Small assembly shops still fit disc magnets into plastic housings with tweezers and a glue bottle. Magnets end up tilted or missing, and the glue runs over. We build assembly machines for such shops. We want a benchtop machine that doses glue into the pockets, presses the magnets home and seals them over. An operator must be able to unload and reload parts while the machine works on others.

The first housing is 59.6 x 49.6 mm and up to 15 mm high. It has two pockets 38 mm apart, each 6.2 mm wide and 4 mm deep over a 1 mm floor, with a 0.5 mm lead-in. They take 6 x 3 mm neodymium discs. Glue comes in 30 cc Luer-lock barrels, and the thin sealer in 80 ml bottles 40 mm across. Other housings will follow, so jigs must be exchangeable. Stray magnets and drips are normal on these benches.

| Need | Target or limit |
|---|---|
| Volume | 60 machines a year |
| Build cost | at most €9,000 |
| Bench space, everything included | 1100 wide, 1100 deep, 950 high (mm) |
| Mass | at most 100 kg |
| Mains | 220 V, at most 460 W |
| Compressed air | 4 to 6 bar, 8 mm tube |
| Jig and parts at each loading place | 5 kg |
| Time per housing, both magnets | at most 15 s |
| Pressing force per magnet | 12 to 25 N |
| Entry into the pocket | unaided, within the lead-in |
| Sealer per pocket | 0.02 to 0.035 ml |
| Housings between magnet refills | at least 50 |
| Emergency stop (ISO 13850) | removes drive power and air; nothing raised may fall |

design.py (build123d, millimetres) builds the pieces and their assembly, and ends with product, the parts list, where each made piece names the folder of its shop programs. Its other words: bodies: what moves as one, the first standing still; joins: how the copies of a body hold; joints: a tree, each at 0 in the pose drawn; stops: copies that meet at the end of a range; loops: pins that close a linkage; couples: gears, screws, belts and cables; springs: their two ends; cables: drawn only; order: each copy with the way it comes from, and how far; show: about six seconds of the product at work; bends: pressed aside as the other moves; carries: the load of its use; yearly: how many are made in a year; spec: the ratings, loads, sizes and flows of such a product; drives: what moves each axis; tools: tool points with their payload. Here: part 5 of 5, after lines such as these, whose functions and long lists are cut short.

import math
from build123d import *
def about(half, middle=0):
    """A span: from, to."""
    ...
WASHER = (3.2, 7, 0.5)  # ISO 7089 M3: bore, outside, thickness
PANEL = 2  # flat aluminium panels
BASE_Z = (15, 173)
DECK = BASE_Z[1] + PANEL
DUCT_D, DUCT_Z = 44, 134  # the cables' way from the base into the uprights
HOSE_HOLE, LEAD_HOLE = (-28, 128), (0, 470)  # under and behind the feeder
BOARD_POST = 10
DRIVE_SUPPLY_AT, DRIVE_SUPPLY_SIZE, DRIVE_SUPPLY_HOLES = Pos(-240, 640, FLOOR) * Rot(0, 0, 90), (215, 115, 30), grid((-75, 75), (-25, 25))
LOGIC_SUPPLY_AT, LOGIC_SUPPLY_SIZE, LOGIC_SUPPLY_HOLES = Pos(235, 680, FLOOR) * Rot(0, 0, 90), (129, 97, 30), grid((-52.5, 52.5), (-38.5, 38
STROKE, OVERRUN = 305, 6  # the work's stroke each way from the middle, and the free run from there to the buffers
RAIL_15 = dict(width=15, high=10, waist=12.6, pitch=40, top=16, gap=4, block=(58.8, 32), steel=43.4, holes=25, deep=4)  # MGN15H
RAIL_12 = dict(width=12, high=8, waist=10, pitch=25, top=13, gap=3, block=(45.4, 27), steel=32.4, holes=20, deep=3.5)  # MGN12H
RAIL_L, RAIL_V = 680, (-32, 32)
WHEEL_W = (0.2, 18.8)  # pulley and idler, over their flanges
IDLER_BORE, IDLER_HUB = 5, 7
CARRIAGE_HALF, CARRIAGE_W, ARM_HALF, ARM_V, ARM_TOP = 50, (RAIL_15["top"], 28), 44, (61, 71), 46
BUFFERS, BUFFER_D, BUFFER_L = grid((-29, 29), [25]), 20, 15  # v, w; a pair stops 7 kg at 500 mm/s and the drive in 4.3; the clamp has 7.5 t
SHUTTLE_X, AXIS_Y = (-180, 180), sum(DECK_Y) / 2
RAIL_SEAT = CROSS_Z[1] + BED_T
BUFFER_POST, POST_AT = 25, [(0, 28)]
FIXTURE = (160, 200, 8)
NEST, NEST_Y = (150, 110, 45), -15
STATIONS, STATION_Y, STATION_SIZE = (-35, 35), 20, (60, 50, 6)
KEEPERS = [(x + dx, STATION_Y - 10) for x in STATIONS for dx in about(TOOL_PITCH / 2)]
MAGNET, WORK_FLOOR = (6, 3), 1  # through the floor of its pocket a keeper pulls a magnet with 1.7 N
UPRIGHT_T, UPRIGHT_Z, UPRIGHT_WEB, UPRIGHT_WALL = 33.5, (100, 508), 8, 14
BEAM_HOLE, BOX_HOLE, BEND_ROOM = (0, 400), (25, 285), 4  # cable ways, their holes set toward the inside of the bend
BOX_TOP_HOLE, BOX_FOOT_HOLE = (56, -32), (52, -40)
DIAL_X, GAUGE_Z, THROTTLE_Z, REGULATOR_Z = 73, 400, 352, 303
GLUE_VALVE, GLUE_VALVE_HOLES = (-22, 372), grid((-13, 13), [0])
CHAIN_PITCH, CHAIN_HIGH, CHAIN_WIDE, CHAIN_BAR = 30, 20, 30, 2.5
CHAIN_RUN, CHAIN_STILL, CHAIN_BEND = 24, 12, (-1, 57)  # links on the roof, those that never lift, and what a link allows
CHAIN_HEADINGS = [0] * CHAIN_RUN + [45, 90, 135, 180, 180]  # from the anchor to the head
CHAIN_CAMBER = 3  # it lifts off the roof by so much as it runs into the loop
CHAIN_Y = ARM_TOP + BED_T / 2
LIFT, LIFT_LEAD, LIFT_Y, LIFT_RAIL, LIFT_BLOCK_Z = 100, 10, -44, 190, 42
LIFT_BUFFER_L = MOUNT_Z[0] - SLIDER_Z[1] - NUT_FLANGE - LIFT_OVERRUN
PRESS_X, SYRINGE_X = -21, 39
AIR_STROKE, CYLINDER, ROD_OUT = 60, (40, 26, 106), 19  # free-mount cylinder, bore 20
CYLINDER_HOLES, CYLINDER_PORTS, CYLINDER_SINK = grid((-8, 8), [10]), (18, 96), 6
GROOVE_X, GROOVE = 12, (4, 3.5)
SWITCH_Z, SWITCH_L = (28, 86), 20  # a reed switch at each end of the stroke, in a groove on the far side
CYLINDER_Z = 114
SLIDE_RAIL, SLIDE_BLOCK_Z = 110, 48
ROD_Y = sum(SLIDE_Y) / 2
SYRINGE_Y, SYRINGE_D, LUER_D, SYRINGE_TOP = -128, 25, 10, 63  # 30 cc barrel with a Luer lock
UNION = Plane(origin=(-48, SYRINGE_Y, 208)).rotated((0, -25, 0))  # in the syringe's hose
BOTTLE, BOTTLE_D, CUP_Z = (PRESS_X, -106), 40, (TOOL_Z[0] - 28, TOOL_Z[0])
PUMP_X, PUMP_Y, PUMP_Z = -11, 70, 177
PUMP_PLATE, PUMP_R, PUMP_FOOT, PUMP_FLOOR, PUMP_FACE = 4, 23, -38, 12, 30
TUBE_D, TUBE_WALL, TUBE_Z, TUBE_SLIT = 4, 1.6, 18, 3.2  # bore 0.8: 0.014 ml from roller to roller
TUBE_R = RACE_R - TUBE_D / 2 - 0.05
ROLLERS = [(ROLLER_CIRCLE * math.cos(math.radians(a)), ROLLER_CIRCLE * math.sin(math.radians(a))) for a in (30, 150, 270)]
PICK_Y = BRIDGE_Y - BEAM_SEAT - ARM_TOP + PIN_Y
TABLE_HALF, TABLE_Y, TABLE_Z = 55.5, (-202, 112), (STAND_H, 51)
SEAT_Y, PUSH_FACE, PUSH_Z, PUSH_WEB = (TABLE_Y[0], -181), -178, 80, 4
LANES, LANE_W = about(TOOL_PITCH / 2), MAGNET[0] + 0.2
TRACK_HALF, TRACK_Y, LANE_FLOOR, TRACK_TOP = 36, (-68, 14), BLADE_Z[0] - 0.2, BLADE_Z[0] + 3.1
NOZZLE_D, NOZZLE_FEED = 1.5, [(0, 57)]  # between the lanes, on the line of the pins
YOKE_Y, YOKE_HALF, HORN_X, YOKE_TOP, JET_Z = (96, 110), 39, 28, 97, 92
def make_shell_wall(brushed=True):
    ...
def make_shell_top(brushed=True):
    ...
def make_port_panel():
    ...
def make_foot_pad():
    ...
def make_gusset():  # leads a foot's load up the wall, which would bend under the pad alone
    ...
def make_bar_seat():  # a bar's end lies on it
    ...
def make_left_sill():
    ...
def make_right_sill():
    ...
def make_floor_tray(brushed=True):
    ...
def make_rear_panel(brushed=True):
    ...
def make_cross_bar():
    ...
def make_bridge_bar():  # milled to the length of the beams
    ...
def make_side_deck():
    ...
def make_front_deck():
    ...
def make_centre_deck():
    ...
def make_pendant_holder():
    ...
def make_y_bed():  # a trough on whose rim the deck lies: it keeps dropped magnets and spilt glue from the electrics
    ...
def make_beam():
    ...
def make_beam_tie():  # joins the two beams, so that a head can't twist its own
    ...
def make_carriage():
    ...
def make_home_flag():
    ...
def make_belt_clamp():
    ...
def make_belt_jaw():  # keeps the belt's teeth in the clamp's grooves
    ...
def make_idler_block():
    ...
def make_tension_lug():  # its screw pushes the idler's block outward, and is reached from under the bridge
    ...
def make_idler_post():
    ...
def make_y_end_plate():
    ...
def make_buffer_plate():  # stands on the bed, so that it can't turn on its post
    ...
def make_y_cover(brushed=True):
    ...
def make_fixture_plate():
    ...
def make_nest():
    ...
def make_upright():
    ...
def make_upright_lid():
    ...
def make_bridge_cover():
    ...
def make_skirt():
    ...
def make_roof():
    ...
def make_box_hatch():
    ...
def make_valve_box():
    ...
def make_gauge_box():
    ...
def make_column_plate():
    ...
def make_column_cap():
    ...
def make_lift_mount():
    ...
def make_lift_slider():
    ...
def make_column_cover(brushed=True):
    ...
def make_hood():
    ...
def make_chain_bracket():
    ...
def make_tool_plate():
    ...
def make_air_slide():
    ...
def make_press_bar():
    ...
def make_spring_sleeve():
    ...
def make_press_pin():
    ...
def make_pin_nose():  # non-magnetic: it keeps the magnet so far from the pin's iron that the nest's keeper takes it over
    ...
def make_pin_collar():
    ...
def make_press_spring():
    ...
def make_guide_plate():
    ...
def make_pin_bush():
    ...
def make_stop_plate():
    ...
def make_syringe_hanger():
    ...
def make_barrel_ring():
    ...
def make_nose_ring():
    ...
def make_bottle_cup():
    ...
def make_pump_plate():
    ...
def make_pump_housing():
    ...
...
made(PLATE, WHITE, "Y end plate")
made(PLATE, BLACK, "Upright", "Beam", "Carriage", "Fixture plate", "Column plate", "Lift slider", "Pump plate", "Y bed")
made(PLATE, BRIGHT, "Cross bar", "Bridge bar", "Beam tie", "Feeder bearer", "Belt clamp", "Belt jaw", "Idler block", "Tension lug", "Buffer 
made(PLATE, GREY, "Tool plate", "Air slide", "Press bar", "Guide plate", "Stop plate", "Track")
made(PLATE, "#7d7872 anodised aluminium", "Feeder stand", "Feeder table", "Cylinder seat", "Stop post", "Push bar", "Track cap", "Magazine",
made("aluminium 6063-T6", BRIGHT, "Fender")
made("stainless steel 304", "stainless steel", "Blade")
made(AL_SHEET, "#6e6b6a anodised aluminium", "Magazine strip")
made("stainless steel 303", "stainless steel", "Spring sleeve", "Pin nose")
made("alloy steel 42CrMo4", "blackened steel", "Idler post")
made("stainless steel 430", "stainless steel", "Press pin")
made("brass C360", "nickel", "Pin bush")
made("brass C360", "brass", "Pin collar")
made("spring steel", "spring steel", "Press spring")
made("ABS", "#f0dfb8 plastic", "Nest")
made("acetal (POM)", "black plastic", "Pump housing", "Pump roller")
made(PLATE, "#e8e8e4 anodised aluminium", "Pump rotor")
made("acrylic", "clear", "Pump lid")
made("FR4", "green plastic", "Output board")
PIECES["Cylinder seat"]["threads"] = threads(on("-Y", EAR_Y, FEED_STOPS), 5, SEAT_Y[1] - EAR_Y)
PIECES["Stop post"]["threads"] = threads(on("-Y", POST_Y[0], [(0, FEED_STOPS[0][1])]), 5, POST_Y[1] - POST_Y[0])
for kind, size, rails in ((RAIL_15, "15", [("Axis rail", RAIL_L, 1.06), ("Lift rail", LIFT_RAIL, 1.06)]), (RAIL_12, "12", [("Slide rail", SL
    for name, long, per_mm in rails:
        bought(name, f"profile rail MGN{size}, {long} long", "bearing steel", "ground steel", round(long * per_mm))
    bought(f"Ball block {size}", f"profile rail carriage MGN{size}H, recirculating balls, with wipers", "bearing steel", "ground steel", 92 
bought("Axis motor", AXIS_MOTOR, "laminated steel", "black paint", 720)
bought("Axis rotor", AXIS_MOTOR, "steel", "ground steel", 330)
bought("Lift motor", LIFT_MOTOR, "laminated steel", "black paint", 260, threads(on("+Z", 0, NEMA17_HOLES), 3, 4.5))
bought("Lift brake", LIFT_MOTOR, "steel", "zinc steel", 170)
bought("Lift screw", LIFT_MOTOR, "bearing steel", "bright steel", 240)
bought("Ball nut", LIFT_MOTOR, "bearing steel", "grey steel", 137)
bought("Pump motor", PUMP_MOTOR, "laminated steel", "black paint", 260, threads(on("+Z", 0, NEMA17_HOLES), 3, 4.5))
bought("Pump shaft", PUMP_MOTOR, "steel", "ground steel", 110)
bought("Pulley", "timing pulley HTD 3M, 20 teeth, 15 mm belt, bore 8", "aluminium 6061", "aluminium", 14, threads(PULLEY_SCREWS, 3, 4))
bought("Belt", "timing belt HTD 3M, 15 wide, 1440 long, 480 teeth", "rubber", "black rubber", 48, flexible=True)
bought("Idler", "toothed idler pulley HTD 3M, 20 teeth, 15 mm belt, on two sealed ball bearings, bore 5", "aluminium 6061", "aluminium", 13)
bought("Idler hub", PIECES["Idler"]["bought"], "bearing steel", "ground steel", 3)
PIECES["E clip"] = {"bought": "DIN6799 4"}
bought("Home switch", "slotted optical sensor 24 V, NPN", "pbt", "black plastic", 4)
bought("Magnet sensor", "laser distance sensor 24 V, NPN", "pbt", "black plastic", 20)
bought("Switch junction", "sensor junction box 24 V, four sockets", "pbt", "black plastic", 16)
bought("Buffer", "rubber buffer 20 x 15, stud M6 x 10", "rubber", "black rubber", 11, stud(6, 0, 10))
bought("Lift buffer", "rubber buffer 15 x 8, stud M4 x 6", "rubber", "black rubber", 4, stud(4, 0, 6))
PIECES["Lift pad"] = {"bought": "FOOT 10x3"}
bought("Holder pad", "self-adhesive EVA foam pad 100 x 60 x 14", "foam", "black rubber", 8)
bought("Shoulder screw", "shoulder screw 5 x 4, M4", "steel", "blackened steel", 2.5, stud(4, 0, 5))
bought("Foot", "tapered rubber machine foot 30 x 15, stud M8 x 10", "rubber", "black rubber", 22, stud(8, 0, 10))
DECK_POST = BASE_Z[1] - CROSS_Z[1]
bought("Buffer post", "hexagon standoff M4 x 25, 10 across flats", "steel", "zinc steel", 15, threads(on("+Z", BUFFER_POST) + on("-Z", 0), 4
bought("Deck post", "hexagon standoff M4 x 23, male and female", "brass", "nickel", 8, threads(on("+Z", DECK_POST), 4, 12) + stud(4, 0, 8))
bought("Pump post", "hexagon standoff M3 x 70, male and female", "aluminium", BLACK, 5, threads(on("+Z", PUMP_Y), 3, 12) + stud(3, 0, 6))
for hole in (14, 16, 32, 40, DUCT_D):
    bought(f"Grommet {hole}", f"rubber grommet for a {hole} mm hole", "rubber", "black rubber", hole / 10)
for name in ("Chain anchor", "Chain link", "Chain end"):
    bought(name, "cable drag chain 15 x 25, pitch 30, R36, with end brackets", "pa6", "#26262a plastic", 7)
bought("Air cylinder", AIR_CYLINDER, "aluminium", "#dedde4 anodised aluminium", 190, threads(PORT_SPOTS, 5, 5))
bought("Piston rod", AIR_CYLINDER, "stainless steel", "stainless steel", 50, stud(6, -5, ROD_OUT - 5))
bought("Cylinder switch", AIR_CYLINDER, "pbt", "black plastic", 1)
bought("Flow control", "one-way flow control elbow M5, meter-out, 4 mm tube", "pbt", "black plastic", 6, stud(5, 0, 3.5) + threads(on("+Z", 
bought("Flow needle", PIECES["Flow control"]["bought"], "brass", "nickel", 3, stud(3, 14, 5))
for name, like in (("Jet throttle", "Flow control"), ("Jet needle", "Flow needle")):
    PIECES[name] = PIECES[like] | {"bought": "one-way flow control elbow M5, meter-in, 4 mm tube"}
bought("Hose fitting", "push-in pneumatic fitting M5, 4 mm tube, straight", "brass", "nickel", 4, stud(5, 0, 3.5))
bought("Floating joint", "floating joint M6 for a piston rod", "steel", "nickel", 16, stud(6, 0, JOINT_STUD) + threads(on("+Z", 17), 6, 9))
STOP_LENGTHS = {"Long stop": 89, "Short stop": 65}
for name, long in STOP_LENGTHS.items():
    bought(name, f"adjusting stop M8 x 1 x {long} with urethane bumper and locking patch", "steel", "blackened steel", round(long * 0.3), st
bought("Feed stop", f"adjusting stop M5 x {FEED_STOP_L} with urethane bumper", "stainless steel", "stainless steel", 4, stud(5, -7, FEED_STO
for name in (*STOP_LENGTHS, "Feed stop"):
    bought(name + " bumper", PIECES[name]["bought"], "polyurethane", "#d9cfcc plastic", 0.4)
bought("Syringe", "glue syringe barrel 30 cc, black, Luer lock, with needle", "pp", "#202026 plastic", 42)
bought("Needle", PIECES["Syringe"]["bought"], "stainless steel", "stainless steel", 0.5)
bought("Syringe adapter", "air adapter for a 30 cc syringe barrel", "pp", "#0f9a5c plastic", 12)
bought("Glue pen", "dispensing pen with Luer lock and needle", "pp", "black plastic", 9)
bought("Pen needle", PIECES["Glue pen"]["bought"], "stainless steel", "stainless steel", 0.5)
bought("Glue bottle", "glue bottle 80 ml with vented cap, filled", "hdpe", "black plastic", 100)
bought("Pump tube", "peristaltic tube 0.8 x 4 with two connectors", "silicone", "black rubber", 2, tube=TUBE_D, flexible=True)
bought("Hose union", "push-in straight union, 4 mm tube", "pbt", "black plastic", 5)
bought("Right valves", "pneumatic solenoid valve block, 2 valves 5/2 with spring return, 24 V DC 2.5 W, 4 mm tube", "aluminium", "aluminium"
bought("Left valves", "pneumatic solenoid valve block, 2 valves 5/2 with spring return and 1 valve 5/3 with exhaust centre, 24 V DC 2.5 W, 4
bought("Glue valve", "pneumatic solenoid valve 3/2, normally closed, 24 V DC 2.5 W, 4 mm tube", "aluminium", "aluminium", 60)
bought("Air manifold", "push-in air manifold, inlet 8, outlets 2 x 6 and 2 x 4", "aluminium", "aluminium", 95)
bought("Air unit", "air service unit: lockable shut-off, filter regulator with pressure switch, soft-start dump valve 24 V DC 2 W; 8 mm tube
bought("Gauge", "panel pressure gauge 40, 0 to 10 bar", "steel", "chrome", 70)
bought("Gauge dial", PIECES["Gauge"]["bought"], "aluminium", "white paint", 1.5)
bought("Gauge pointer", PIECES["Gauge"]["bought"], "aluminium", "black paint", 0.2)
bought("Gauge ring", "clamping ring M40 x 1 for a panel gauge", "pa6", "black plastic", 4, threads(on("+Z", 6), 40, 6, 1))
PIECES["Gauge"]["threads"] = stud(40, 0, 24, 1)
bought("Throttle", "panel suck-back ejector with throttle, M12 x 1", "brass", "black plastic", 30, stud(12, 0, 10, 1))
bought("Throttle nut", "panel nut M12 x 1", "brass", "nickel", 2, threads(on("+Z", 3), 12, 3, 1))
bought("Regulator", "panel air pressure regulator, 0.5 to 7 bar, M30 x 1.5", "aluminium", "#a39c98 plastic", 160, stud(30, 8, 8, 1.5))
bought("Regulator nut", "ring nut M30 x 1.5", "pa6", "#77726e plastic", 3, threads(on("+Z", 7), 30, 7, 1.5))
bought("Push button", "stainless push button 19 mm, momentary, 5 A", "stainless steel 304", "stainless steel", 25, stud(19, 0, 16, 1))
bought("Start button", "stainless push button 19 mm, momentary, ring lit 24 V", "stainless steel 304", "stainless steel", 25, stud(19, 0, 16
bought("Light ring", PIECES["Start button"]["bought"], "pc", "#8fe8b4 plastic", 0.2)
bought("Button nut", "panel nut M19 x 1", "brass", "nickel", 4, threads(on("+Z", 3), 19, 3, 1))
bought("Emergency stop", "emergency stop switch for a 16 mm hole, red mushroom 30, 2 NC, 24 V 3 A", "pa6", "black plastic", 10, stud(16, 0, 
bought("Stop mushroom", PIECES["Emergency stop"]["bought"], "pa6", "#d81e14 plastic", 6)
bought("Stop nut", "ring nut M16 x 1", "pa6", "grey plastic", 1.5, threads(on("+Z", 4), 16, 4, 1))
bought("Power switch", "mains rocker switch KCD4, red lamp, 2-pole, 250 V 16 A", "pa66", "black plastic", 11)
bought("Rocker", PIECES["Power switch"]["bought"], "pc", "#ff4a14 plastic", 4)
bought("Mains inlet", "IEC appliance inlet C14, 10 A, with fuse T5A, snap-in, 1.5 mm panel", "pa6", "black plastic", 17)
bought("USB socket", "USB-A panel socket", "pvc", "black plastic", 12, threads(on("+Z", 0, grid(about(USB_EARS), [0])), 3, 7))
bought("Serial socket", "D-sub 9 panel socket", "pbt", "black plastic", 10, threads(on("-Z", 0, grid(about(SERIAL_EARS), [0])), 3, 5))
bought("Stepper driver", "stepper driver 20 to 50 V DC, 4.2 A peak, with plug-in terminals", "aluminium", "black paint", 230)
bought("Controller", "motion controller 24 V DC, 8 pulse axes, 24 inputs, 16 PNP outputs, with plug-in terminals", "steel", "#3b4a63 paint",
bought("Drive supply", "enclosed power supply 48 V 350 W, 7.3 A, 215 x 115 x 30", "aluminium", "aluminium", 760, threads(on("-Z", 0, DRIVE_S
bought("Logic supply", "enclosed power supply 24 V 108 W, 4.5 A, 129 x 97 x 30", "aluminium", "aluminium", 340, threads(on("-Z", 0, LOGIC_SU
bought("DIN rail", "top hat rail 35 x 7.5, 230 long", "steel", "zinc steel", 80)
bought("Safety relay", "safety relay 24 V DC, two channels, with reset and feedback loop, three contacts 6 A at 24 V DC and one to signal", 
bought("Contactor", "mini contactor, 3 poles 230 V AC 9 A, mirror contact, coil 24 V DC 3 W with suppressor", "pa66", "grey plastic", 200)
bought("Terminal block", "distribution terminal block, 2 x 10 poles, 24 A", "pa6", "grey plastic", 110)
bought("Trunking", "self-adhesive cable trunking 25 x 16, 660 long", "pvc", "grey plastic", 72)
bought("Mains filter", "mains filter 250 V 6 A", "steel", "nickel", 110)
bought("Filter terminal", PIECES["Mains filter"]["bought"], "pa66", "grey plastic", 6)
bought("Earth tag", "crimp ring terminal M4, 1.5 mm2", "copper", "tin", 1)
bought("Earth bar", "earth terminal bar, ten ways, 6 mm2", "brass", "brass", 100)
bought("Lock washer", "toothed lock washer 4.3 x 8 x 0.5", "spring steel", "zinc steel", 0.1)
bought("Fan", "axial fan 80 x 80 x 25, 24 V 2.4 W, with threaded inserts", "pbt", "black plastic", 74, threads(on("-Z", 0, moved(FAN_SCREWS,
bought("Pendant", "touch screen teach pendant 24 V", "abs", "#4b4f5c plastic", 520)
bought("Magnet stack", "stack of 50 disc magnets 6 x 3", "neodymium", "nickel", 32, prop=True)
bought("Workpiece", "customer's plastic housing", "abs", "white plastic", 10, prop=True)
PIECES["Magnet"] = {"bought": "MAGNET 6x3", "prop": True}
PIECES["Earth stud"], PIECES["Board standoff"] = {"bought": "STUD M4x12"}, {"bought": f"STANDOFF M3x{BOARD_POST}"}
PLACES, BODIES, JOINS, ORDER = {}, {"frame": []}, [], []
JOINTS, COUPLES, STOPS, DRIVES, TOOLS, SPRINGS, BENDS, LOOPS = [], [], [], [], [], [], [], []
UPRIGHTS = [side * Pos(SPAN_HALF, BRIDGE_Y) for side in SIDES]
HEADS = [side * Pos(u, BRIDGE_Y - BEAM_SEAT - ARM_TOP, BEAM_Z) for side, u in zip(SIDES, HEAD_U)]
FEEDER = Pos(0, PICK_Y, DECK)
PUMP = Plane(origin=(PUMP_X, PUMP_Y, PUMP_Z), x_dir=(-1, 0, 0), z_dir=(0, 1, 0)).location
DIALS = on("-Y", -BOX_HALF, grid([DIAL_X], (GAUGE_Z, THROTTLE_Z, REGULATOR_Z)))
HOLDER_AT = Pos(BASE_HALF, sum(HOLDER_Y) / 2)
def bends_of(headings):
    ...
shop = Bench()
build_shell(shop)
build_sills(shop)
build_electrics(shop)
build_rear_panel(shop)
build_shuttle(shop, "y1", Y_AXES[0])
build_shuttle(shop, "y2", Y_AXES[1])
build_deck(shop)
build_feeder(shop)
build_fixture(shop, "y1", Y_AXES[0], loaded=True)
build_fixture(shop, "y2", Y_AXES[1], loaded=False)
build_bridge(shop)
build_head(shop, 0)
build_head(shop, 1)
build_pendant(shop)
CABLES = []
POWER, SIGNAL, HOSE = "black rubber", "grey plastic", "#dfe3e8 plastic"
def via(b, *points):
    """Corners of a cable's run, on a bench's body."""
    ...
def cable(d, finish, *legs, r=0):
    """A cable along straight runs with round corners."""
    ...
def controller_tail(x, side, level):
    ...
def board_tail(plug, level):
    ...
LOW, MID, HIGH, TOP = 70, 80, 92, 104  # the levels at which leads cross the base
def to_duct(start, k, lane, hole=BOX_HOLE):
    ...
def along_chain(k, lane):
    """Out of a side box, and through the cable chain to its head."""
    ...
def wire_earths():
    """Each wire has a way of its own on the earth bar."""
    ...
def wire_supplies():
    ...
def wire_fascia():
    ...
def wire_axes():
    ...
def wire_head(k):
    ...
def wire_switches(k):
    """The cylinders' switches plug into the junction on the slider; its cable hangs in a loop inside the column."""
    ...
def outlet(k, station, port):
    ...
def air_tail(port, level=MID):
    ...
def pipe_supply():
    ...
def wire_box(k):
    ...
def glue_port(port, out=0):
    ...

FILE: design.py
def wire_gauge_box():
    b, (y, z) = shop.at(UPRIGHTS[0]), BOX_HOLE
    regulator = {port: via(b.at(DIALS[2]), at) for port, at in REGULATOR_PORTS.items()}
    cable(4, HOSE, to_duct(air_tail(0), 0, (8.5, 0)), via(b, (85, y + 8.5, z), (85, 2, z + 5)), regulator["in"])
    cable(4, HOSE, regulator["out"], via(b, (59, 2, REGULATOR_Z - 13), (59, 2, 333), (59, GLUE_VALVE[0], 333)), glue_port("in"))
    cable(4, HOSE, regulator["gauge"], via(b, (87, -24, 366), (DIAL_X, -6, 384), (DIAL_X, -6, GAUGE_Z), (DIAL_X, -24, GAUGE_Z)))
    cable(4, HOSE, to_duct(air_tail(1), 0, (3, -6)), via(b, (103, y + 3, z - 6), (103, -8, 300), (103, -8, THROTTLE_Z), (DIAL_X, -8, THROTTLE_Z), (DIAL_X, -30, THROTTLE_Z)))
    cable(4, HOSE, glue_port("vent"), glue_port("vent", 16), via(b, (46, -46, 414), (46, -46, THROTTLE_Z), (DIAL_X - 5.5, -46, THROTTLE_Z)))
    cable(5, SIGNAL, to_duct(board_tail("valves 1", MID), 0, (8, -6)), via(b, (46, y + 8, z - 6), (46, GLUE_VALVE[0], 325), (46, GLUE_VALVE[0], GLUE_VALVE[1] - 20)))  # two cores
    x, y = BOX_FOOT_HOLE
    inside = via(b, (62, BOX_HOLE[0] - 3, z), (x, y, 277), (x, y, 190))
    cable(5, SIGNAL, to_duct(controller_tail(56, 1, MID), 0, (-3, 0)), inside, via(shop.at(HOLDER_AT), (28, 130, 185), (28, 61, 200)))


def head_hose(k, start, lane, rise, *arch):
    """An air hose through the chain, under the hood, up its side at rise, and over to a tool."""
    head = shop.at(HEADS[k], f"x{k + 1}")
    cable(4, HOSE, start, along_chain(k, (lane, 3.5)), via(head, (-10, CHAIN_Y - lane, 94), (rise[0] + 3, CHAIN_Y - lane, 106), (*rise, 235)), *arch, r=70)


def cylinder_hoses(k, station, x, lanes, rises, tops):
    """Both hoses of an air slide; the lower one passes behind the upper flow control."""
    head, lift = shop.at(HEADS[k], f"x{k + 1}"), shop.at(HEADS[k], f"z{k + 1}")
    x += math.copysign(CYLINDER[0] / 2 + FLOW_MOUTH[2], x)
    low, high = (CYLINDER_Z + z + FLOW_MOUTH[0] for z in CYLINDER_PORTS)
    ends = [[(x, ROD_Y + 12, high - 30), (x, ROD_Y, low + 12), (x, ROD_Y, low)], [(x, ROD_Y, high)]]
    for port, (lane, rise, top, end) in enumerate(zip(lanes, rises, tops, ends)):
        head_hose(k, outlet(k, station, port), lane, rise, via(head, top, (x, end[0][1], top[2] - 12)), via(lift, *end))


def pipe_heads():
    head, lift, union = shop.at(HEADS[0], "x1"), shop.at(HEADS[0], "z1"), shop.at(HEADS[0] * UNION.location, "syringe")
    cylinder_hoses(0, 0, PRESS_X, (8.8, 4.4), ((53, -4), (53, 2)), ((36, -52, 350), (36, -62, 354)))
    cylinder_hoses(0, 1, SYRINGE_X, (0, -4.4), ((54, 10), (54, 16)), ((30, -20, 330), (32, -26, 334)))
    head_hose(0, glue_port("out"), -8.8, (80, 15), via(head, (56, -50, 362), (-46, -112, 350)), via(union, (0, 0, 52), (0, 0, 2)))
    cable(4, HOSE, via(union, (0, 0, -2), (0, 0, -46)), via(lift.at(body="syringe"), (SYRINGE_X, SYRINGE_Y, 122), (SYRINGE_X, SYRINGE_Y, SYRINGE_TOP + 25)), r=70)

    head, lift, pen = (shop.at(HEADS[1], body) for body in ("x2", "z2", "needle"))
    cylinder_hoses(1, 0, SYRINGE_X, (2.2, -2.2), ((58, -20), (62, -14)), ((78, -40, 300), (100, -44, 316)))
    ends = [(PUMP_X + side * TUBE_R, PUMP_Y + TUBE_Z) for side in (-1, 1)]
    foot = PUMP_Z + PUMP_FOOT - 4
    cable(4, HOSE, via(head, (*ends[0], foot), (*ends[0], 106), (56, 70, 106), (56, 0, 235), (62, -92, 372), (-52, BOTTLE[1], 290), (-52, BOTTLE[1], 180)), via(lift, (*BOTTLE, 60), (*BOTTLE, CUP_Z[1] - 20)), r=60)  # down to the bottle's floor
    cable(4, HOSE, via(head, (*ends[1], foot), (*ends[1], 112), (54, 78, 112), (54, 8, 225), (54, -40, 275), (SYRINGE_X, SYRINGE_Y, 265)), via(pen, (SYRINGE_X, SYRINGE_Y, 16)), r=40)


def pipe_feeder():
    box, feeder = shop.at(UPRIGHTS[1]), shop.at(FEEDER)
    (x, y), port_x = HOSE_HOLE, -CYLINDER[0] / 2 - FLOW_MOUTH[2]
    front, back = (PICK_Y + PUSH_FACE - z for z in CYLINDER_PORTS)
    jet_x, jet_y = YOKE_HALF + FLOW_MOUTH[2], PICK_Y + sum(YOKE_Y) / 2 + FLOW_MOUTH[0]
    hoses = [
        (1, 0, (3, -6), [(x - 2.2, y, MID), (x - 2.2, y, 206), (port_x, 48, 206), (port_x, 48, DECK + PUSH_Z), (port_x, front - FLOW_MOUTH[0], DECK + PUSH_Z)]),
        (1, 1, (8, -6), [(x + 2.2, y, MID), (x + 2.2, y, 209), (port_x, back, 212), (port_x, back, DECK + PUSH_Z - FLOW_MOUTH[0])]),
        (2, 0, (8.5, 0), [(0, LEAD_HOLE[1] + 2.4, MID), (0, LEAD_HOLE[1] + 2.4, 205), (jet_x, LEAD_HOLE[1], DECK + JET_Z), (jet_x, jet_y, DECK + JET_Z)]),
    ]
    for station, port, (dy, dz), end in hoses:
        down = via(box, (106, 50, 420), (106, BOX_HOLE[0] + dy, BOX_HOLE[1] + dz))
        cable(4, HOSE, to_duct(via(shop, *end[::-1]), 1, (dy, dz)), down[::-1], outlet(1, station, port)[::-1])
    horn, (_, low) = sum(YOKE_Y) / 2, NOZZLE_FEED[0]
    cable(4, HOSE, via(feeder, (HORN_X - FITTING_L, horn, JET_Z), (0, horn, JET_Z), (0, 68, JET_Z), (0, 46, low), (0, TRACK_Y[1] + FITTING_L, low)))
    belly = PUSH_Z - CYLINDER[1] / 2
    for side, z in zip((1, -1), SWITCH_Z):
        start = via(feeder, (GROOVE_X, PUSH_FACE - z - 9, belly), (GROOVE_X + side, PUSH_FACE - z - 6, belly - 4), (GROOVE_X + side, TABLE_Y[0] - 4, belly - 8), (GROOVE_X + side, TABLE_Y[0] - 4, 37))
        cable(2, SIGNAL, start, via(shop, (x, y + 3.4 * side, DECK + 30), (x, y + 3.4 * side, HIGH)), controller_tail(20 + 3 * side, -1, HIGH)[::-1])
    for side, x in zip((-1, 1), LANES):
        start = via(feeder, (x, 88, TABLE_Z[1] + 34), (x, 88, TABLE_Z[1] + 47))
        hole = (1.8 * side, LEAD_HOLE[1] - 2)
        cable(3, SIGNAL, start, via(shop, (*hole, start[-1][1].Z), (*hole, HIGH)), controller_tail(6 * side, 1, HIGH)[::-1])


wire_earths()
wire_supplies()
wire_fascia()
wire_axes()
for k in (0, 1):
    wire_head(k)
    wire_switches(k)
    wire_box(k)
wire_gauge_box()
pipe_supply()
pipe_heads()
pipe_feeder()


# ---------------------------------------------------------------- the work cycle
def chain_pose(axis, travel):
    """The hinges of a head's cable chain once the head has travelled so far: the loop rolls on half as far."""

    def reach(headings):
        return [CHAIN_PITCH * sum(f(math.radians(h)) for h in headings) for f in (math.cos, math.sin)]

    along, high = reach(CHAIN_HEADINGS)
    middle, step = CHAIN_RUN + 1 - travel / (2 * CHAIN_PITCH), 45
    for _ in range(12):
        headings = [min(max(90 + (n - middle) * step, 0), 180) for n in range(len(CHAIN_HEADINGS))]
        x, z = reach(headings)
        middle, step = middle + (along - travel - x) / (2 * CHAIN_PITCH), step * z / (high - CHAIN_CAMBER * bool(travel))
    bends = zip(bends_of(headings), bends_of(CHAIN_HEADINGS))
    free = about(1, math.ceil(middle - 0.01))
    return {f"{axis} link {n}": round(now - drawn, 2) for n, (now, drawn) in enumerate(bends) if n > CHAIN_STILL and n not in free}


def cycle(*moves):
    """A head travels in short steps, in which its chain rolls link by link."""
    steps, pose = [], {}
    for seconds, move in moves:
        heads = [axis for axis in ("x1", "x2") if axis in move]
        count = max([1] + [math.ceil(abs(move[axis] - pose.get(axis, 0)) / 20) for axis in heads])
        for k in range(1, count + 1):
            now = {joint: round(pose.get(joint, 0) + (to - pose.get(joint, 0)) * k / count, 2) for joint, to in move.items()}
            for axis in heads:
                now |= chain_pose(axis, now[axis])
            steps.append({"move": now, "seconds": round(seconds / count, 3), "steady": count > 1})
        pose |= move
    return steps


POCKET_X, POCKET_Y = [SHUTTLE_X[0] + x for x, _ in KEEPERS[:2]], AXIS_Y - STROKE + NEST_Y + KEEPERS[0][1]
POCKET_Z = RAIL_SEAT + ARM_TOP + FIXTURE[2] + NEST[2] - STATION_SIZE[2] + WORK_FLOOR
PIN_AT, SYRINGE_AT, PEN_AT = (Vector(tool["at"]) - (0, 0, AIR_STROKE) for tool in TOOLS[2:])  # with their slides down
DOSE_GAP, SQUEEZE, SEAL_TURN = 1, 3, 2 * 360 // len(ROLLERS)  # whole roller pitches give the same dose wherever the rotor stands
SHOW = cycle(
    (0.5, {"y1": SYRINGE_AT.Y - POCKET_Y, "x1": POCKET_X[0] - SYRINGE_AT.X, "pusher": -AIR_STROKE}),  # the loaded nest runs under the syringe
    (0.35, {"z1": SYRINGE_AT.Z - POCKET_Z - DOSE_GAP, "syringe": AIR_STROKE}),  # which glues two pockets
    (0.3, {"syringe": 0}),
    (0.15, {"x1": POCKET_X[1] - SYRINGE_AT.X}),
    (0.3, {"syringe": AIR_STROKE}),
    (0.35, {"z1": 0, "syringe": 0, "pusher": 0}),  # the feeder brings two magnets
    (0.6, {"x1": -PIN_AT.X, "x2": 260}),
    (0.35, {"z1": PIN_AT.Z - DECK - LANE_FLOOR - MAGNET[1], "press": AIR_STROKE}),  # the pins pick them up; the magnets stay drawn in their lanes
    (0.35, {"z1": 0, "press": 0}),
    (0.5, {"x1": sum(POCKET_X) / 2 - PIN_AT.X, "y1": PIN_AT.Y - POCKET_Y, "x2": PEN_AT.X - POCKET_X[0]}),
    (0.35, {"z1": PIN_AT.Z - POCKET_Z - MAGNET[1], "press": AIR_STROKE}),  # set them into the work
    (0.15, {"z1": PIN_AT.Z - POCKET_Z - MAGNET[1] + SQUEEZE, "pin 1": SQUEEZE, "pin 2": SQUEEZE}),  # and press each home with 17 N
    (0.35, {"z1": 0, "press": 0, "pin 1": 0, "pin 2": 0}),
    (0.95, {"y1": PEN_AT.Y - POCKET_Y, "y2": 320, "x1": 0}),  # the work runs on to the rear head
    (0.35, {"z2": PEN_AT.Z - POCKET_Z - MAGNET[1] - DOSE_GAP, "needle": AIR_STROKE}),
    (0.4, {"pump": SEAL_TURN}),  # whose pump seals each magnet in with 0.028 ml
    (0.3, {"needle": 0}),
    (0.15, {"x2": PEN_AT.X - POCKET_X[1]}),
    (0.3, {"needle": AIR_STROKE}),
    (0.4, {"pump": 2 * SEAL_TURN}),
    (0.35, {"z2": 0, "needle": 0}),
    (1.2, {"y1": 0, "y2": 0, "x2": 0}),
)


def placed(name, piece):
    return [place * piece for place in PLACES[name]]


if __name__ == "__main__":
    assembly = Compound(children=[
        *placed("Shell wall", make_shell_wall()),  # Shell wall
        *placed("Shell top", make_shell_top()),  # Shell top
        *placed("Port panel", make_port_panel()),  # Port panel

        *placed("Clinch nut M4", make_clinch_nut(4)),  # Clinch nut M4
        *placed("Gusset", make_gusset()),  # Gusset
        *placed("Foot pad", make_foot_pad()),  # Foot pad
        *placed("Bar seat", make_bar_seat()),  # Bar seat
        *placed("Earth stud", make_stud(4, 12)),  # Earth stud
        *placed("Earth tag", make_earth_tag()),  # Earth tag
        *placed("Earth bar", make_earth_bar()),  # Earth bar
        *placed("Lock washer", make_ring(4.3, 8, 0.5)),  # Lock washer
        *placed("Nut M4", make_nut(4, 7, 3.2)),  # Nut M4
        *placed("Cross bar", make_cross_bar()),  # Cross bar
        *placed("Bridge bar", make_bridge_bar()),  # Bridge bar
        *placed("Push button", make_push_button()),  # Push button
        *placed("Start button", make_push_button()),  # Start button
        *placed("Light ring", make_ring(13.5, 17, 1.1)),  # Light ring
        *placed("Button nut", make_nut(19, 22, 3)),  # Button nut
        *placed("Emergency stop", make_stop_switch()),  # Emergency stop
        *placed("Stop mushroom", make_stop_mushroom()),  # Stop mushroom
        *placed("Stop nut", make_ring(16, 20, 4)),  # Stop nut
        *placed("Power switch", make_rocker_housing()),  # Power switch
        *placed("Rocker", make_rocker()),  # Rocker
        *placed("USB socket", make_usb_socket()),  # USB socket
        *placed("Button screw M3x6", make_button_screw(3, 6)),  # Button screw M3x6
        *placed("Serial socket", make_serial_socket()),  # Serial socket
        *placed("Left sill", make_left_sill()),  # Left sill
        *placed("Shoulder screw", make_shoulder_screw()),  # Shoulder screw
        *placed("Trunking", make_trunking()),  # Trunking
        *placed("Button screw M4x8", make_button_screw(4, 8)),  # Button screw M4x8
        *placed("Right sill", make_right_sill()),  # Right sill
        *placed("Air manifold", make_air_manifold()),  # Air manifold
        *placed("Foot", make_buffer(30, BASE_Z[0], 8, 10)),  # Foot
        *placed("Floor tray", make_floor_tray()),  # Floor tray
        *placed("Board standoff", make_ring(3, 4.2, BOARD_POST)),  # Board standoff
        *placed("Stepper driver", make_driver()),  # Stepper driver
        *placed("Controller", make_controller()),  # Controller
        *placed("Mains filter", make_mains_filter()),  # Mains filter
        *placed("Filter terminal", make_filter_terminal()),  # Filter terminal
        *placed("DIN rail", make_din_rail()),  # DIN rail
        *placed("Button screw M4x10", make_button_screw(4, 10)),  # Button screw M4x10
        *placed("Safety relay", make_din_unit(22.5, 82, 74, 4)),  # Safety relay
        *placed("Contactor", make_din_unit(45, 58, 57, 5)),  # Contactor
        *placed("Terminal block", make_din_unit(62, 56, 46, 10)),  # Terminal block
        *placed("Drive supply", make_supply(DRIVE_SUPPLY_SIZE, DRIVE_SUPPLY_HOLES, 4)),  # Drive supply
        *placed("Logic supply", make_supply(LOGIC_SUPPLY_SIZE, LOGIC_SUPPLY_HOLES, 3)),  # Logic supply
        *placed("Washer M3", make_ring(*WASHER)),  # Washer M3
        *placed("Button screw M3x5", make_button_screw(3, 5)),  # Button screw M3x5
        *placed("Output board", make_output_board()),  # Output board
        *placed("Rear panel", make_rear_panel()),  # Rear panel
        *placed("Mains inlet", make_mains_inlet()),  # Mains inlet
        *placed("Grommet 16", make_grommet(16)),  # Grommet 16
        *placed("Fan", make_fan()),  # Fan
        *placed("Air unit", make_air_unit()),  # Air unit
        *placed("Y bed", make_y_bed()),  # Y bed
        *placed("Axis motor", make_axis_motor()),  # Axis motor
        *placed("Axis rotor", make_axis_rotor()),  # Axis rotor
        *placed("Pulley", make_pulley()),  # Pulley
        *placed("Set screw M3x4", make_set_screw(3, 4)),  # Set screw M3x4
        *placed("Cap screw M5x14", make_cap_screw(5, 14)),  # Cap screw M5x14
        *placed("Idler block", make_idler_block()),  # Idler block
        *placed("Idler post", make_idler_post()),  # Idler post
        *placed("Tension lug", make_tension_lug()),  # Tension lug
        *placed("Cap screw M4x20", make_cap_screw(4, 20)),  # Cap screw M4x20
        *placed("Idler", make_idler()),  # Idler
        *placed("Idler hub", make_ring(IDLER_BORE, IDLER_HUB, WHEEL_W[1] - WHEEL_W[0])),  # Idler hub
        *placed("E clip", make_e_clip()),  # E clip
        *placed("Belt", make_belt()),  # Belt
        *placed("Axis rail", make_rail(RAIL_15, RAIL_L)),  # Axis rail
        *placed("Cap screw M3x12", make_cap_screw(3, 12)),  # Cap screw M3x12
        *placed("Ball block 15", make_rail_block(RAIL_15)),  # Ball block 15
        *placed("Home switch", make_home_switch()),  # Home switch
        *placed("Button screw M3x8", make_button_screw(3, 8)),  # Button screw M3x8
        *placed("Belt clamp", make_belt_clamp()),  # Belt clamp
        *placed("Belt jaw", make_belt_jaw()),  # Belt jaw
        *placed("Sunk screw M3x12", make_sunk_screw(3, 12)),  # Sunk screw M3x12
        *placed("Carriage", make_carriage()),  # Carriage
        *placed("Home flag", make_home_flag()),  # Home flag
        *placed("Dowel 5x16", make_dowel(5, 16)),  # Dowel 5x16
        *placed("Cap screw M3x8", make_cap_screw(3, 8)),  # Cap screw M3x8
        *placed("Y end plate", make_y_end_plate()),  # Y end plate
        *placed("Buffer post", make_standoff(4, 10, BUFFER_POST)),  # Buffer post
        *placed("Buffer plate", make_buffer_plate()),  # Buffer plate
        *placed("Button screw M4x12", make_button_screw(4, 12)),  # Button screw M4x12
        *placed("Buffer", make_buffer(BUFFER_D, BUFFER_L, 6, 10)),  # Buffer
        *placed("Sunk screw M4x16", make_sunk_screw(4, 16)),  # Sunk screw M4x16
        *placed("Feeder bearer", make_feeder_bearer()),  # Feeder bearer
        *placed("Cap screw M5x20", make_cap_screw(5, 20)),  # Cap screw M5x20
        *placed("Deck post", make_standoff(4, 7, DECK_POST, 8)),  # Deck post
        *placed("Side deck", make_side_deck()),  # Side deck
        *placed("Front deck", make_front_deck()),  # Front deck
        *placed("Centre deck", make_centre_deck()),  # Centre deck
        *placed("Grommet 14", make_grommet(14, PANEL)),  # Grommet 14
        *placed("Feeder stand", make_feeder_stand()),  # Feeder stand
        *placed("Cap screw M5x40", make_cap_screw(5, 40)),  # Cap screw M5x40
        *placed("Feeder table", make_feeder_table()),  # Feeder table
        *placed("Stop post", make_stop_post()),  # Stop post
        *placed("Sensor yoke", make_sensor_yoke()),  # Sensor yoke
        *placed("Cap screw M3x10", make_cap_screw(3, 10)),  # Cap screw M3x10
        *placed("Magnet sensor", make_magnet_sensor()),  # Magnet sensor
        *placed("Cap screw M3x25", make_cap_screw(3, 25)),  # Cap screw M3x25
        *placed("Flow control", make_flow_control()),  # Flow control
        *placed("Flow needle", make_flow_needle()),  # Flow needle
        *placed("Jet throttle", make_flow_control()),  # Jet throttle
        *placed("Jet needle", make_flow_needle()),  # Jet needle
        *placed("Hose fitting", make_hose_fitting()),  # Hose fitting
        *placed("Slide rail", make_rail(RAIL_12, SLIDE_RAIL)),  # Slide rail
        *placed("Ball block 12", make_rail_block(RAIL_12)),  # Ball block 12
        *placed("Cylinder seat", make_cylinder_seat()),  # Cylinder seat
        *placed("Cap screw M4x12", make_cap_screw(4, 12)),  # Cap screw M4x12
        *placed("Dowel 5x30", make_dowel(5, 30)),  # Dowel 5x30
        *placed("Track", make_track()),  # Track
        *placed("Lane keeper", make_lane_keeper()),  # Lane keeper
        *placed("Feed stop", make_feed_stop()),  # Feed stop
        *placed("Feed stop bumper", make_stop_bumper()),  # Feed stop bumper
        *placed("Thin nut M5", make_nut(5, 8, 2.5)),  # Thin nut M5
        *placed("Blade", make_blade()),  # Blade
        *placed("Push bar", make_push_bar()),  # Push bar
        *placed("Air cylinder", make_air_cylinder()),  # Air cylinder
        *placed("Cylinder switch", make_cylinder_switch()),  # Cylinder switch
        *placed("Piston rod", make_piston_rod()),  # Piston rod
        *placed("Thin nut M6", make_nut(6, 10, 3)),  # Thin nut M6
        *placed("Cap screw M5x30", make_cap_screw(5, 30)),  # Cap screw M5x30
        *placed("Nut M6", make_nut(6, 10, 5.2)),  # Nut M6
        *placed("Track cap", make_track_cap()),  # Track cap
        *placed("Magazine", make_magazine()),  # Magazine
        *placed("Magazine strip", make_magazine_strip()),  # Magazine strip
        *placed("Cap screw M4x30", make_cap_screw(4, 30)),  # Cap screw M4x30
        *placed("Fender", make_fender()),  # Fender
        *placed("Magnet", make_magnets(1)),  # Magnet
        *placed("Magnet stack", make_magnets(50)),  # Magnet stack
        *placed("Y cover", make_y_cover()),  # Y cover
        *placed("Fixture plate", make_fixture_plate()),  # Fixture plate
        *placed("Dowel 6x16", make_dowel(6, 16)),  # Dowel 6x16
        *placed("Nest", make_nest()),  # Nest
        *placed("Dowel 6x10", make_dowel(6, 10)),  # Dowel 6x10
        *placed("Workpiece", make_workpiece()),  # Workpiece
        *placed("Upright", make_upright()),  # Upright
        *placed("Grommet 44", make_grommet(DUCT_D, UPRIGHT_WEB)),  # Grommet 44
        *placed("Cap screw M8x25", make_cap_screw(8, 25)),  # Cap screw M8x25
        *placed("Beam", make_beam()),  # Beam
        *placed("Beam tie", make_beam_tie()),  # Beam tie
        *placed("Button screw M5x20", make_button_screw(5, 20)),  # Button screw M5x20
        *placed("Upright lid", make_upright_lid()),  # Upright lid
        *placed("Grommet 40", make_grommet(40)),  # Grommet 40
        *placed("Right valves", make_valve_island(2)),  # Right valves
        *placed("Glue valve", make_glue_valve()),  # Glue valve
        *placed("Gauge box", make_gauge_box()),  # Gauge box
        *placed("Grommet 32", make_grommet(32)),  # Grommet 32
        *placed("Gauge", make_gauge()),  # Gauge
        *placed("Gauge dial", make_gauge_dial()),  # Gauge dial
        *placed("Gauge pointer", make_gauge_pointer()),  # Gauge pointer
        *placed("Gauge ring", make_ring(40, 47, 6)),  # Gauge ring
        *placed("Throttle", make_throttle()),  # Throttle
        *placed("Throttle nut", make_nut(12, 15, 3)),  # Throttle nut
        *placed("Regulator", make_regulator()),  # Regulator
        *placed("Regulator nut", make_ring(30, 37, 7)),  # Regulator nut
        *placed("Left valves", make_valve_island(3)),  # Left valves
        *placed("Valve box", make_valve_box()),  # Valve box
        *placed("Box hatch", make_box_hatch()),  # Box hatch
        *placed("Roof", make_roof()),  # Roof
        *placed("Bridge cover", make_bridge_cover()),  # Bridge cover
        *placed("Skirt", make_skirt()),  # Skirt
        *placed("Column plate", make_column_plate()),  # Column plate
        *placed("Lift rail", make_rail(RAIL_15, LIFT_RAIL)),  # Lift rail
        *placed("Lift slider", make_lift_slider()),  # Lift slider
        *placed("Switch junction", make_switch_junction()),  # Switch junction
        *placed("Dowel 3x16", make_dowel(3, 16)),  # Dowel 3x16
        *placed("Ball nut", make_ball_nut()),  # Ball nut
        *placed("Cap screw M4x16", make_cap_screw(4, 16)),  # Cap screw M4x16
        *placed("Cap screw M3x30", make_cap_screw(3, 30)),  # Cap screw M3x30
        *placed("Lift mount", make_lift_mount()),  # Lift mount
        *placed("Lift buffer", make_buffer(15, LIFT_BUFFER_L, 4, 6)),  # Lift buffer
        *placed("Lift motor", make_lift_motor()),  # Lift motor
        *placed("Lift brake", make_lift_brake()),  # Lift brake
        *placed("Lift screw", make_lift_screw()),  # Lift screw
        *placed("Column cap", make_column_cap()),  # Column cap
        *placed("Lift pad", make_lift_pad()),  # Lift pad
        *placed("Button screw M3x16", make_button_screw(3, 16)),  # Button screw M3x16
        *placed("Column cover", make_column_cover()),  # Column cover
        *placed("Chain anchor", make_chain_anchor()),  # Chain anchor
        *placed("Chain link", make_chain_link()),  # Chain link
        *placed("Chain end", make_chain_end()),  # Chain end
        *placed("Button screw M3x10", make_button_screw(3, 10)),  # Button screw M3x10
        *placed("Hood", make_hood()),  # Hood
        *placed("Clinch nut M3", make_clinch_nut(3)),  # Clinch nut M3
        *placed("Chain bracket", make_chain_bracket()),  # Chain bracket
        *placed("Lock nut M3", make_lock_nut()),  # Lock nut M3
        *placed("Tool plate", make_tool_plate()),  # Tool plate
        *placed("Cap screw M5x12", make_cap_screw(5, 12)),  # Cap screw M5x12
        *placed("Air slide", make_air_slide()),  # Air slide
        *placed("Floating joint", make_floating_joint()),  # Floating joint
        *placed("Press bar", make_press_bar()),  # Press bar
        *placed("Press spring", make_press_spring()),  # Press spring
        *placed("Press pin", make_press_pin()),  # Press pin
        *placed("Pin nose", make_pin_nose()),  # Pin nose
        *placed("Spring sleeve", make_spring_sleeve()),  # Spring sleeve
        *placed("Pin collar", make_pin_collar()),  # Pin collar
        *placed("Guide plate", make_guide_plate()),  # Guide plate
        *placed("Dowel 3x12", make_dowel(3, 12)),  # Dowel 3x12
        *placed("Long stop", make_stop_screw(STOP_LENGTHS["Long stop"])),  # Long stop
        *placed("Long stop bumper", make_stop_bumper()),  # Long stop bumper
        *placed("Pin bush", make_pin_bush()),  # Pin bush
        *placed("Hose union", make_hose_union()),  # Hose union
        *placed("Stop plate", make_stop_plate()),  # Stop plate
        *placed("Short stop", make_stop_screw(STOP_LENGTHS["Short stop"])),  # Short stop
        *placed("Short stop bumper", make_stop_bumper()),  # Short stop bumper
        *placed("Syringe hanger", make_syringe_hanger()),  # Syringe hanger
        *placed("Nose ring", make_nose_ring()),  # Nose ring
        *placed("Barrel ring", make_barrel_ring()),  # Barrel ring
        *placed("Syringe", make_syringe()),  # Syringe
        *placed("Needle", make_needle()),  # Needle
        *placed("Syringe adapter", make_syringe_adapter()),  # Syringe adapter
        *placed("Button screw M4x6", make_button_screw(4, 6)),  # Button screw M4x6
        *placed("Pump post", make_standoff(3, 5.5, PUMP_Y, 6)),  # Pump post
        *placed("Pump motor", make_pump_motor()),  # Pump motor
        *placed("Pump shaft", make_pump_shaft()),  # Pump shaft
        *placed("Pump plate", make_pump_plate()),  # Pump plate
        *placed("Sunk screw M3x8", make_sunk_screw(3, 8)),  # Sunk screw M3x8
        *placed("Pump housing", make_pump_housing()),  # Pump housing
        *placed("Cap screw M3x16", make_cap_screw(3, 16)),  # Cap screw M3x16
        *placed("Pump tube", make_pump_tube()),  # Pump tube
        *placed("Pump rotor", make_pump_rotor()),  # Pump rotor
        *placed("Pump roller", make_pump_roller()),  # Pump roller
        *placed("Pump lid", make_pump_lid()),  # Pump lid
        *placed("Button screw M2.5x8", make_button_screw(2.5, 8)),  # Button screw M2.5x8
        *placed("Bottle cup", make_bottle_cup()),  # Bottle cup
        *placed("Glue pen", make_glue_pen()),  # Glue pen
        *placed("Pen needle", make_needle()),  # Pen needle
        *placed("Glue bottle", make_glue_bottle()),  # Glue bottle
        *placed("Pendant holder", make_pendant_holder()),  # Pendant holder
        *placed("Holder pad", make_holder_pad()),  # Holder pad
        *placed("Pendant", make_pendant()),  # Pendant
    ])

product = {
    "name": "Desktop magnet pressing and dispensing machine",
    "yearly": 60,
    "pieces": {name: PIECES[name] for name in PLACES},
    "bodies": BODIES,
    "joins": JOINS,
    "joints": JOINTS,
    "stops": STOPS,
    "couples": COUPLES,
    "drives": DRIVES,
    "tools": TOOLS,
    "springs": SPRINGS,
    "bends": BENDS,
    "loops": LOOPS,
    # Rails
    #   220 V AC, 2.5 A: inlet with its 5 A fuse > rocker switch (both poles) > filter > logic supply; and > two contactors in series (9 A, both poles) > drive supply
    #   earth: inlet > earth bar > wall, rear panel, tray, four deck panels and both uprights, one wire to a terminal
    #   48 V, 7.3 A: drive supply > terminal block > seven drivers (4.2 A peak each; 5.5 A drawn in all); no contact lies in it, and the supply's soft start charges the drivers
    #   24 V, 4.5 A: logic supply > controller, pendant, sensors; and > safety relay > a contactor's coil on each of two contacts (0.13 A), dump valve and output board on the third (1.3 A)
    #   air, 5 bar: shut-off valve > filter regulator > dump valve on the rear panel > manifold > both valve blocks, the glue regulator and the suck-back ejector
    # Loads
    #   y1, y2 motors (2.8 A): their drivers, 4 x 0.75 mm2 over the floor; x1, x2 motors: the same, up the uprights
    #   z1, z2 and pump motors (2 A): their drivers, 4 x 0.75 mm2 up the uprights and through the chains
    #   z1, z2 brakes (0.17 A), seven valve coils (0.1 A) and the fan: output board, behind its 2 A fuse; the brakes' leads run through the chains
    #   six home switches, eight cylinder switches, two magnet sensors, four buttons, the pressure switch and the relay's signal: 22 controller inputs; no encoders
    #   X and Y move only while the switches report the air slides up
    #   stop and reset buttons: safety relay; it cuts drivers, output board and air, so the brakes close, the glue stops and the cylinders lose their force
    #   the contactors' mirror contacts lie in the reset loop: one that welds bars the next start
    #   right valves: press and syringe slides; left valves: needle slide, pusher (5/3: without current both sides exhaust, so it stops and lies free), air jet (its second port is plugged)
    #   glue valve: on, regulator > syringe; off, syringe > ejector
    "cables": CABLES,
    "order": ORDER,
    "carries": [{"on": ["Nest-1"], "newtons": 50}, {"on": ["Nest-2"], "newtons": 50}],
    "show": SHOW,
    "spec": {
        "grams": 74000,
        "volts": 220,
        "watts": 460,
        "flows": [{"of": "glue", "bar": 1, "in": shop.at(HEADS[1] * PUMP).point(TUBE_R, PUMP_FOOT, TUBE_Z), "out": shop.at(HEADS[1] * PUMP).point(-TUBE_R, PUMP_FOOT, TUBE_Z)}],
    },
}
